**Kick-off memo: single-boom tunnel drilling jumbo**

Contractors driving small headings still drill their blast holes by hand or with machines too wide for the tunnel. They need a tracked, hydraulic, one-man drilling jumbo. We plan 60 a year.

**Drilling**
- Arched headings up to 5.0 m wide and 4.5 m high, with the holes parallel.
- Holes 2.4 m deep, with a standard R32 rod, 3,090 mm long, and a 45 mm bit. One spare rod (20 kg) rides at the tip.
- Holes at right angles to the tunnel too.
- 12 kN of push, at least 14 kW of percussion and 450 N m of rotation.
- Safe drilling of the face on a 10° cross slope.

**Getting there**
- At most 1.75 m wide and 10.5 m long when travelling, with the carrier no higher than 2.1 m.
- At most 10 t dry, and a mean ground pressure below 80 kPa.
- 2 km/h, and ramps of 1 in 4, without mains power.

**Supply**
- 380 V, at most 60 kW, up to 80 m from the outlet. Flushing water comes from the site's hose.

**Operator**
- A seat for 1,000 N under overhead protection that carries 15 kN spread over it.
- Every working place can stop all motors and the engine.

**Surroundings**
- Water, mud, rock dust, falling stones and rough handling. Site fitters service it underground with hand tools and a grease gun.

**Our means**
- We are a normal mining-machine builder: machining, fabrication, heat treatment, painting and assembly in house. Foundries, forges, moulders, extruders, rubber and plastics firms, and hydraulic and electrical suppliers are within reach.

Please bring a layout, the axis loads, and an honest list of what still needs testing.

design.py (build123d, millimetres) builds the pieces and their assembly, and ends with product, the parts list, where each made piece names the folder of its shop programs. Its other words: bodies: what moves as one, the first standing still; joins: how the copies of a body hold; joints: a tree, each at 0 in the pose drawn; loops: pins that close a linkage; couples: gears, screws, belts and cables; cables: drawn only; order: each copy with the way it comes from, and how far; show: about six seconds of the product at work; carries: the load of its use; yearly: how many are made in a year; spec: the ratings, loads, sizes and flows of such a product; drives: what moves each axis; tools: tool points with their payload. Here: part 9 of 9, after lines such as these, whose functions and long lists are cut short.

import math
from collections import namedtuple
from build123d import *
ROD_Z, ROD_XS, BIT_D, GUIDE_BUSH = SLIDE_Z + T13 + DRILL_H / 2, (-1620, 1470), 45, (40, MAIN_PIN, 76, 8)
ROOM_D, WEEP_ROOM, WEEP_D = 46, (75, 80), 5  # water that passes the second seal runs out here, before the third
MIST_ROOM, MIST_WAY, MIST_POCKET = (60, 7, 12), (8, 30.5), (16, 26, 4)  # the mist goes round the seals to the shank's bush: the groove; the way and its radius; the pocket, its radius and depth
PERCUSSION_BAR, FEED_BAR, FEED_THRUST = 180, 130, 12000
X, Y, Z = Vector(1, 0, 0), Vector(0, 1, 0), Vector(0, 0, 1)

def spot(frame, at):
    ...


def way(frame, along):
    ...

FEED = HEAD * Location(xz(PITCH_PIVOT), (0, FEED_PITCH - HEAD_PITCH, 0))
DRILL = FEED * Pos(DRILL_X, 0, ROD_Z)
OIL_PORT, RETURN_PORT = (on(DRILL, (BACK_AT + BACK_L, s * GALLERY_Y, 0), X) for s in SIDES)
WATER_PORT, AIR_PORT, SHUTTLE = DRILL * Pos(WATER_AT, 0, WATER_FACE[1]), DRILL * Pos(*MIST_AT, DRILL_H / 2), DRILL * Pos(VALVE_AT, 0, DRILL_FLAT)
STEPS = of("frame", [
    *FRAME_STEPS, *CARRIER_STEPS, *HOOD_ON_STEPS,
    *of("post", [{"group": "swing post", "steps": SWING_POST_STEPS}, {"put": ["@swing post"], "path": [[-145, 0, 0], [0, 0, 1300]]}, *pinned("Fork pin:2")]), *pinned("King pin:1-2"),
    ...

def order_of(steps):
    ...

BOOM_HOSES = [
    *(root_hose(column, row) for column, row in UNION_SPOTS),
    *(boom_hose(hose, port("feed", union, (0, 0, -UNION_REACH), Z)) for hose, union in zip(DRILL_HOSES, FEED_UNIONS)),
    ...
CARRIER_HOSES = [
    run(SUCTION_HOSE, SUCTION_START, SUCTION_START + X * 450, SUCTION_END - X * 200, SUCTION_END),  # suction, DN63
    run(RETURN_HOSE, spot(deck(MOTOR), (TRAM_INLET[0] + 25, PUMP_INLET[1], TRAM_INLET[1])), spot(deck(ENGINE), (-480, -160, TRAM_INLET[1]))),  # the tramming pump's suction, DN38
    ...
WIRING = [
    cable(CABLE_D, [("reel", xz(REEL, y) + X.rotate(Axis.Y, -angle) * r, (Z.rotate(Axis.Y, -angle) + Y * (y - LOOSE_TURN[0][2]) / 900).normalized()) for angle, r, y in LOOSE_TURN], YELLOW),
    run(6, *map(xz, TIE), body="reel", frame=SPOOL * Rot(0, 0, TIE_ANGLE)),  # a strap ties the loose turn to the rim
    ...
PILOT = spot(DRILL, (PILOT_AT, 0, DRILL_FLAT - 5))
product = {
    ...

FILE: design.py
    # Oil, 200 bar: all three pumps draw from one flooded DN63 outlet. The piston pump feeds the drilling manifold; the gear pump feeds the console's two banks, which pilot the manifold and send
    #   the rotation's oil through it. Each boom cylinder, the roll unit, the extension, the drill feed and the rotation have a valve section and a pair of hoses of their own. The engine's pump feeds
    #   the tramming bank (outriggers, tracks, second speed and reel), the canopy's valve and, by the carry-over and check valves, the banks and the manifold, so that the boom moves off the mains too.
    #   The banks and the manifold return through the filter; the canopy's valve and the cases of the piston pump and the travel motors drain straight to the tank.
    #   Load-holding valves and spring brakes hold each axis without pressure. The boom's hoses are clamped in rubber, and hang from three links that swing toward whichever loop is drawn out.
    # 380 V, 102 A: trailing cable (paid out for drilling), slip rings, breaker set to 110 A, then a soft starter for the 45 kW motor (85 A) and a starter with its own breaker each for the 3 kW
    #   compressor and the 4 kW booster. The earth bar takes the cable's earth core, the box's door and the frame.
    # 24 V AC, 26 A: the transformer feeds the protection relays, the coils and the lamp row.
    # 24 V DC, 80 Ah: two batteries, charged by the engine or the 15 A charger, feed, through a 250 A fuse and the master switch, the starter and, through the key panel's fuses, the fuel solenoid,
    #   four work lamps (8 A), the roof lamp and the beacon.
    # Stop: the buttons on the console, the dash, the left door and the rest beam each have two contacts, on four-core cable. One chain feeds the starters' coils, the other holds the fuel solenoid open,
    #   so each button stops the motors and the engine.
    "cables": BOOM_HOSES + CARRIER_HOSES + WIRING,

    "order": order_of(STEPS),
    "show": [
        {"move": {"swing": 15, "head swing": -15, "lift": -10, "tilt": 6, "telescope": 500}, "seconds": 1.2},
        {"move": {"extension": 800}, "seconds": 0.7},
        {"move": {"drill feed": 2700, "rotation": 1800, "percussion": 30}, "seconds": 1.6, "steady": True},
        {"move": {"drill feed": 0, "rotation": 2520, "percussion": 0}, "seconds": 0.7},
        {"move": {"swing": -20, "head swing": 20, "lift": 12, "tilt": -18, "roll": 90, "pitch": -20}, "seconds": 1.4},
        {"move": {"swing": 0, "head swing": 0, "lift": 0, "tilt": 0, "roll": 0, "pitch": 0, "telescope": 0, "extension": 0, "canopy": -500, "left leg": 35, "right leg": 35}, "seconds": 1.2},
        {"move": {"left track": -180, "right track": -180, "reel": 90}, "seconds": 1},
    ],
    "carries": [{"on": ["Seat-1"], "newtons": 1000}, {"on": ["Canopy roof-1"], "newtons": 15000}],
    "spec": {
        "volts": 380,
        "watts": 52000,
        "grams": 8_500_000,
        "flows": [
            {"of": "oil", "bar": PERCUSSION_BAR, "in": OIL_PORT.position, "out": PILOT, "open": {"percussion": 30}, "shut": {"percussion": 0}, "bore": 4},
            {"of": "oil", "bar": PERCUSSION_BAR, "in": PILOT, "out": RETURN_PORT.position, "open": {"percussion": 0}, "shut": {"percussion": 30}, "bore": 2},
            {"of": "water", "bar": 15, "in": WATER_PORT.position, "out": spot(FEED, (ROD_XS[0] - 30, 0, ROD_Z)), "bore": 4},
            {"of": "air", "bar": 3, "in": AIR_PORT.position, "out": spot(DRILL, (sum(MIST_ROOM[1:]) / 2, 0, ROOM_D / 2))},
        ],
        "loads": [{"on": "Nose pad-1", "newtons": FEED_THRUST, "way": way(FEED, X)}, {"in": "Drill cylinder-1", "bar": PERCUSSION_BAR}],
    },
}
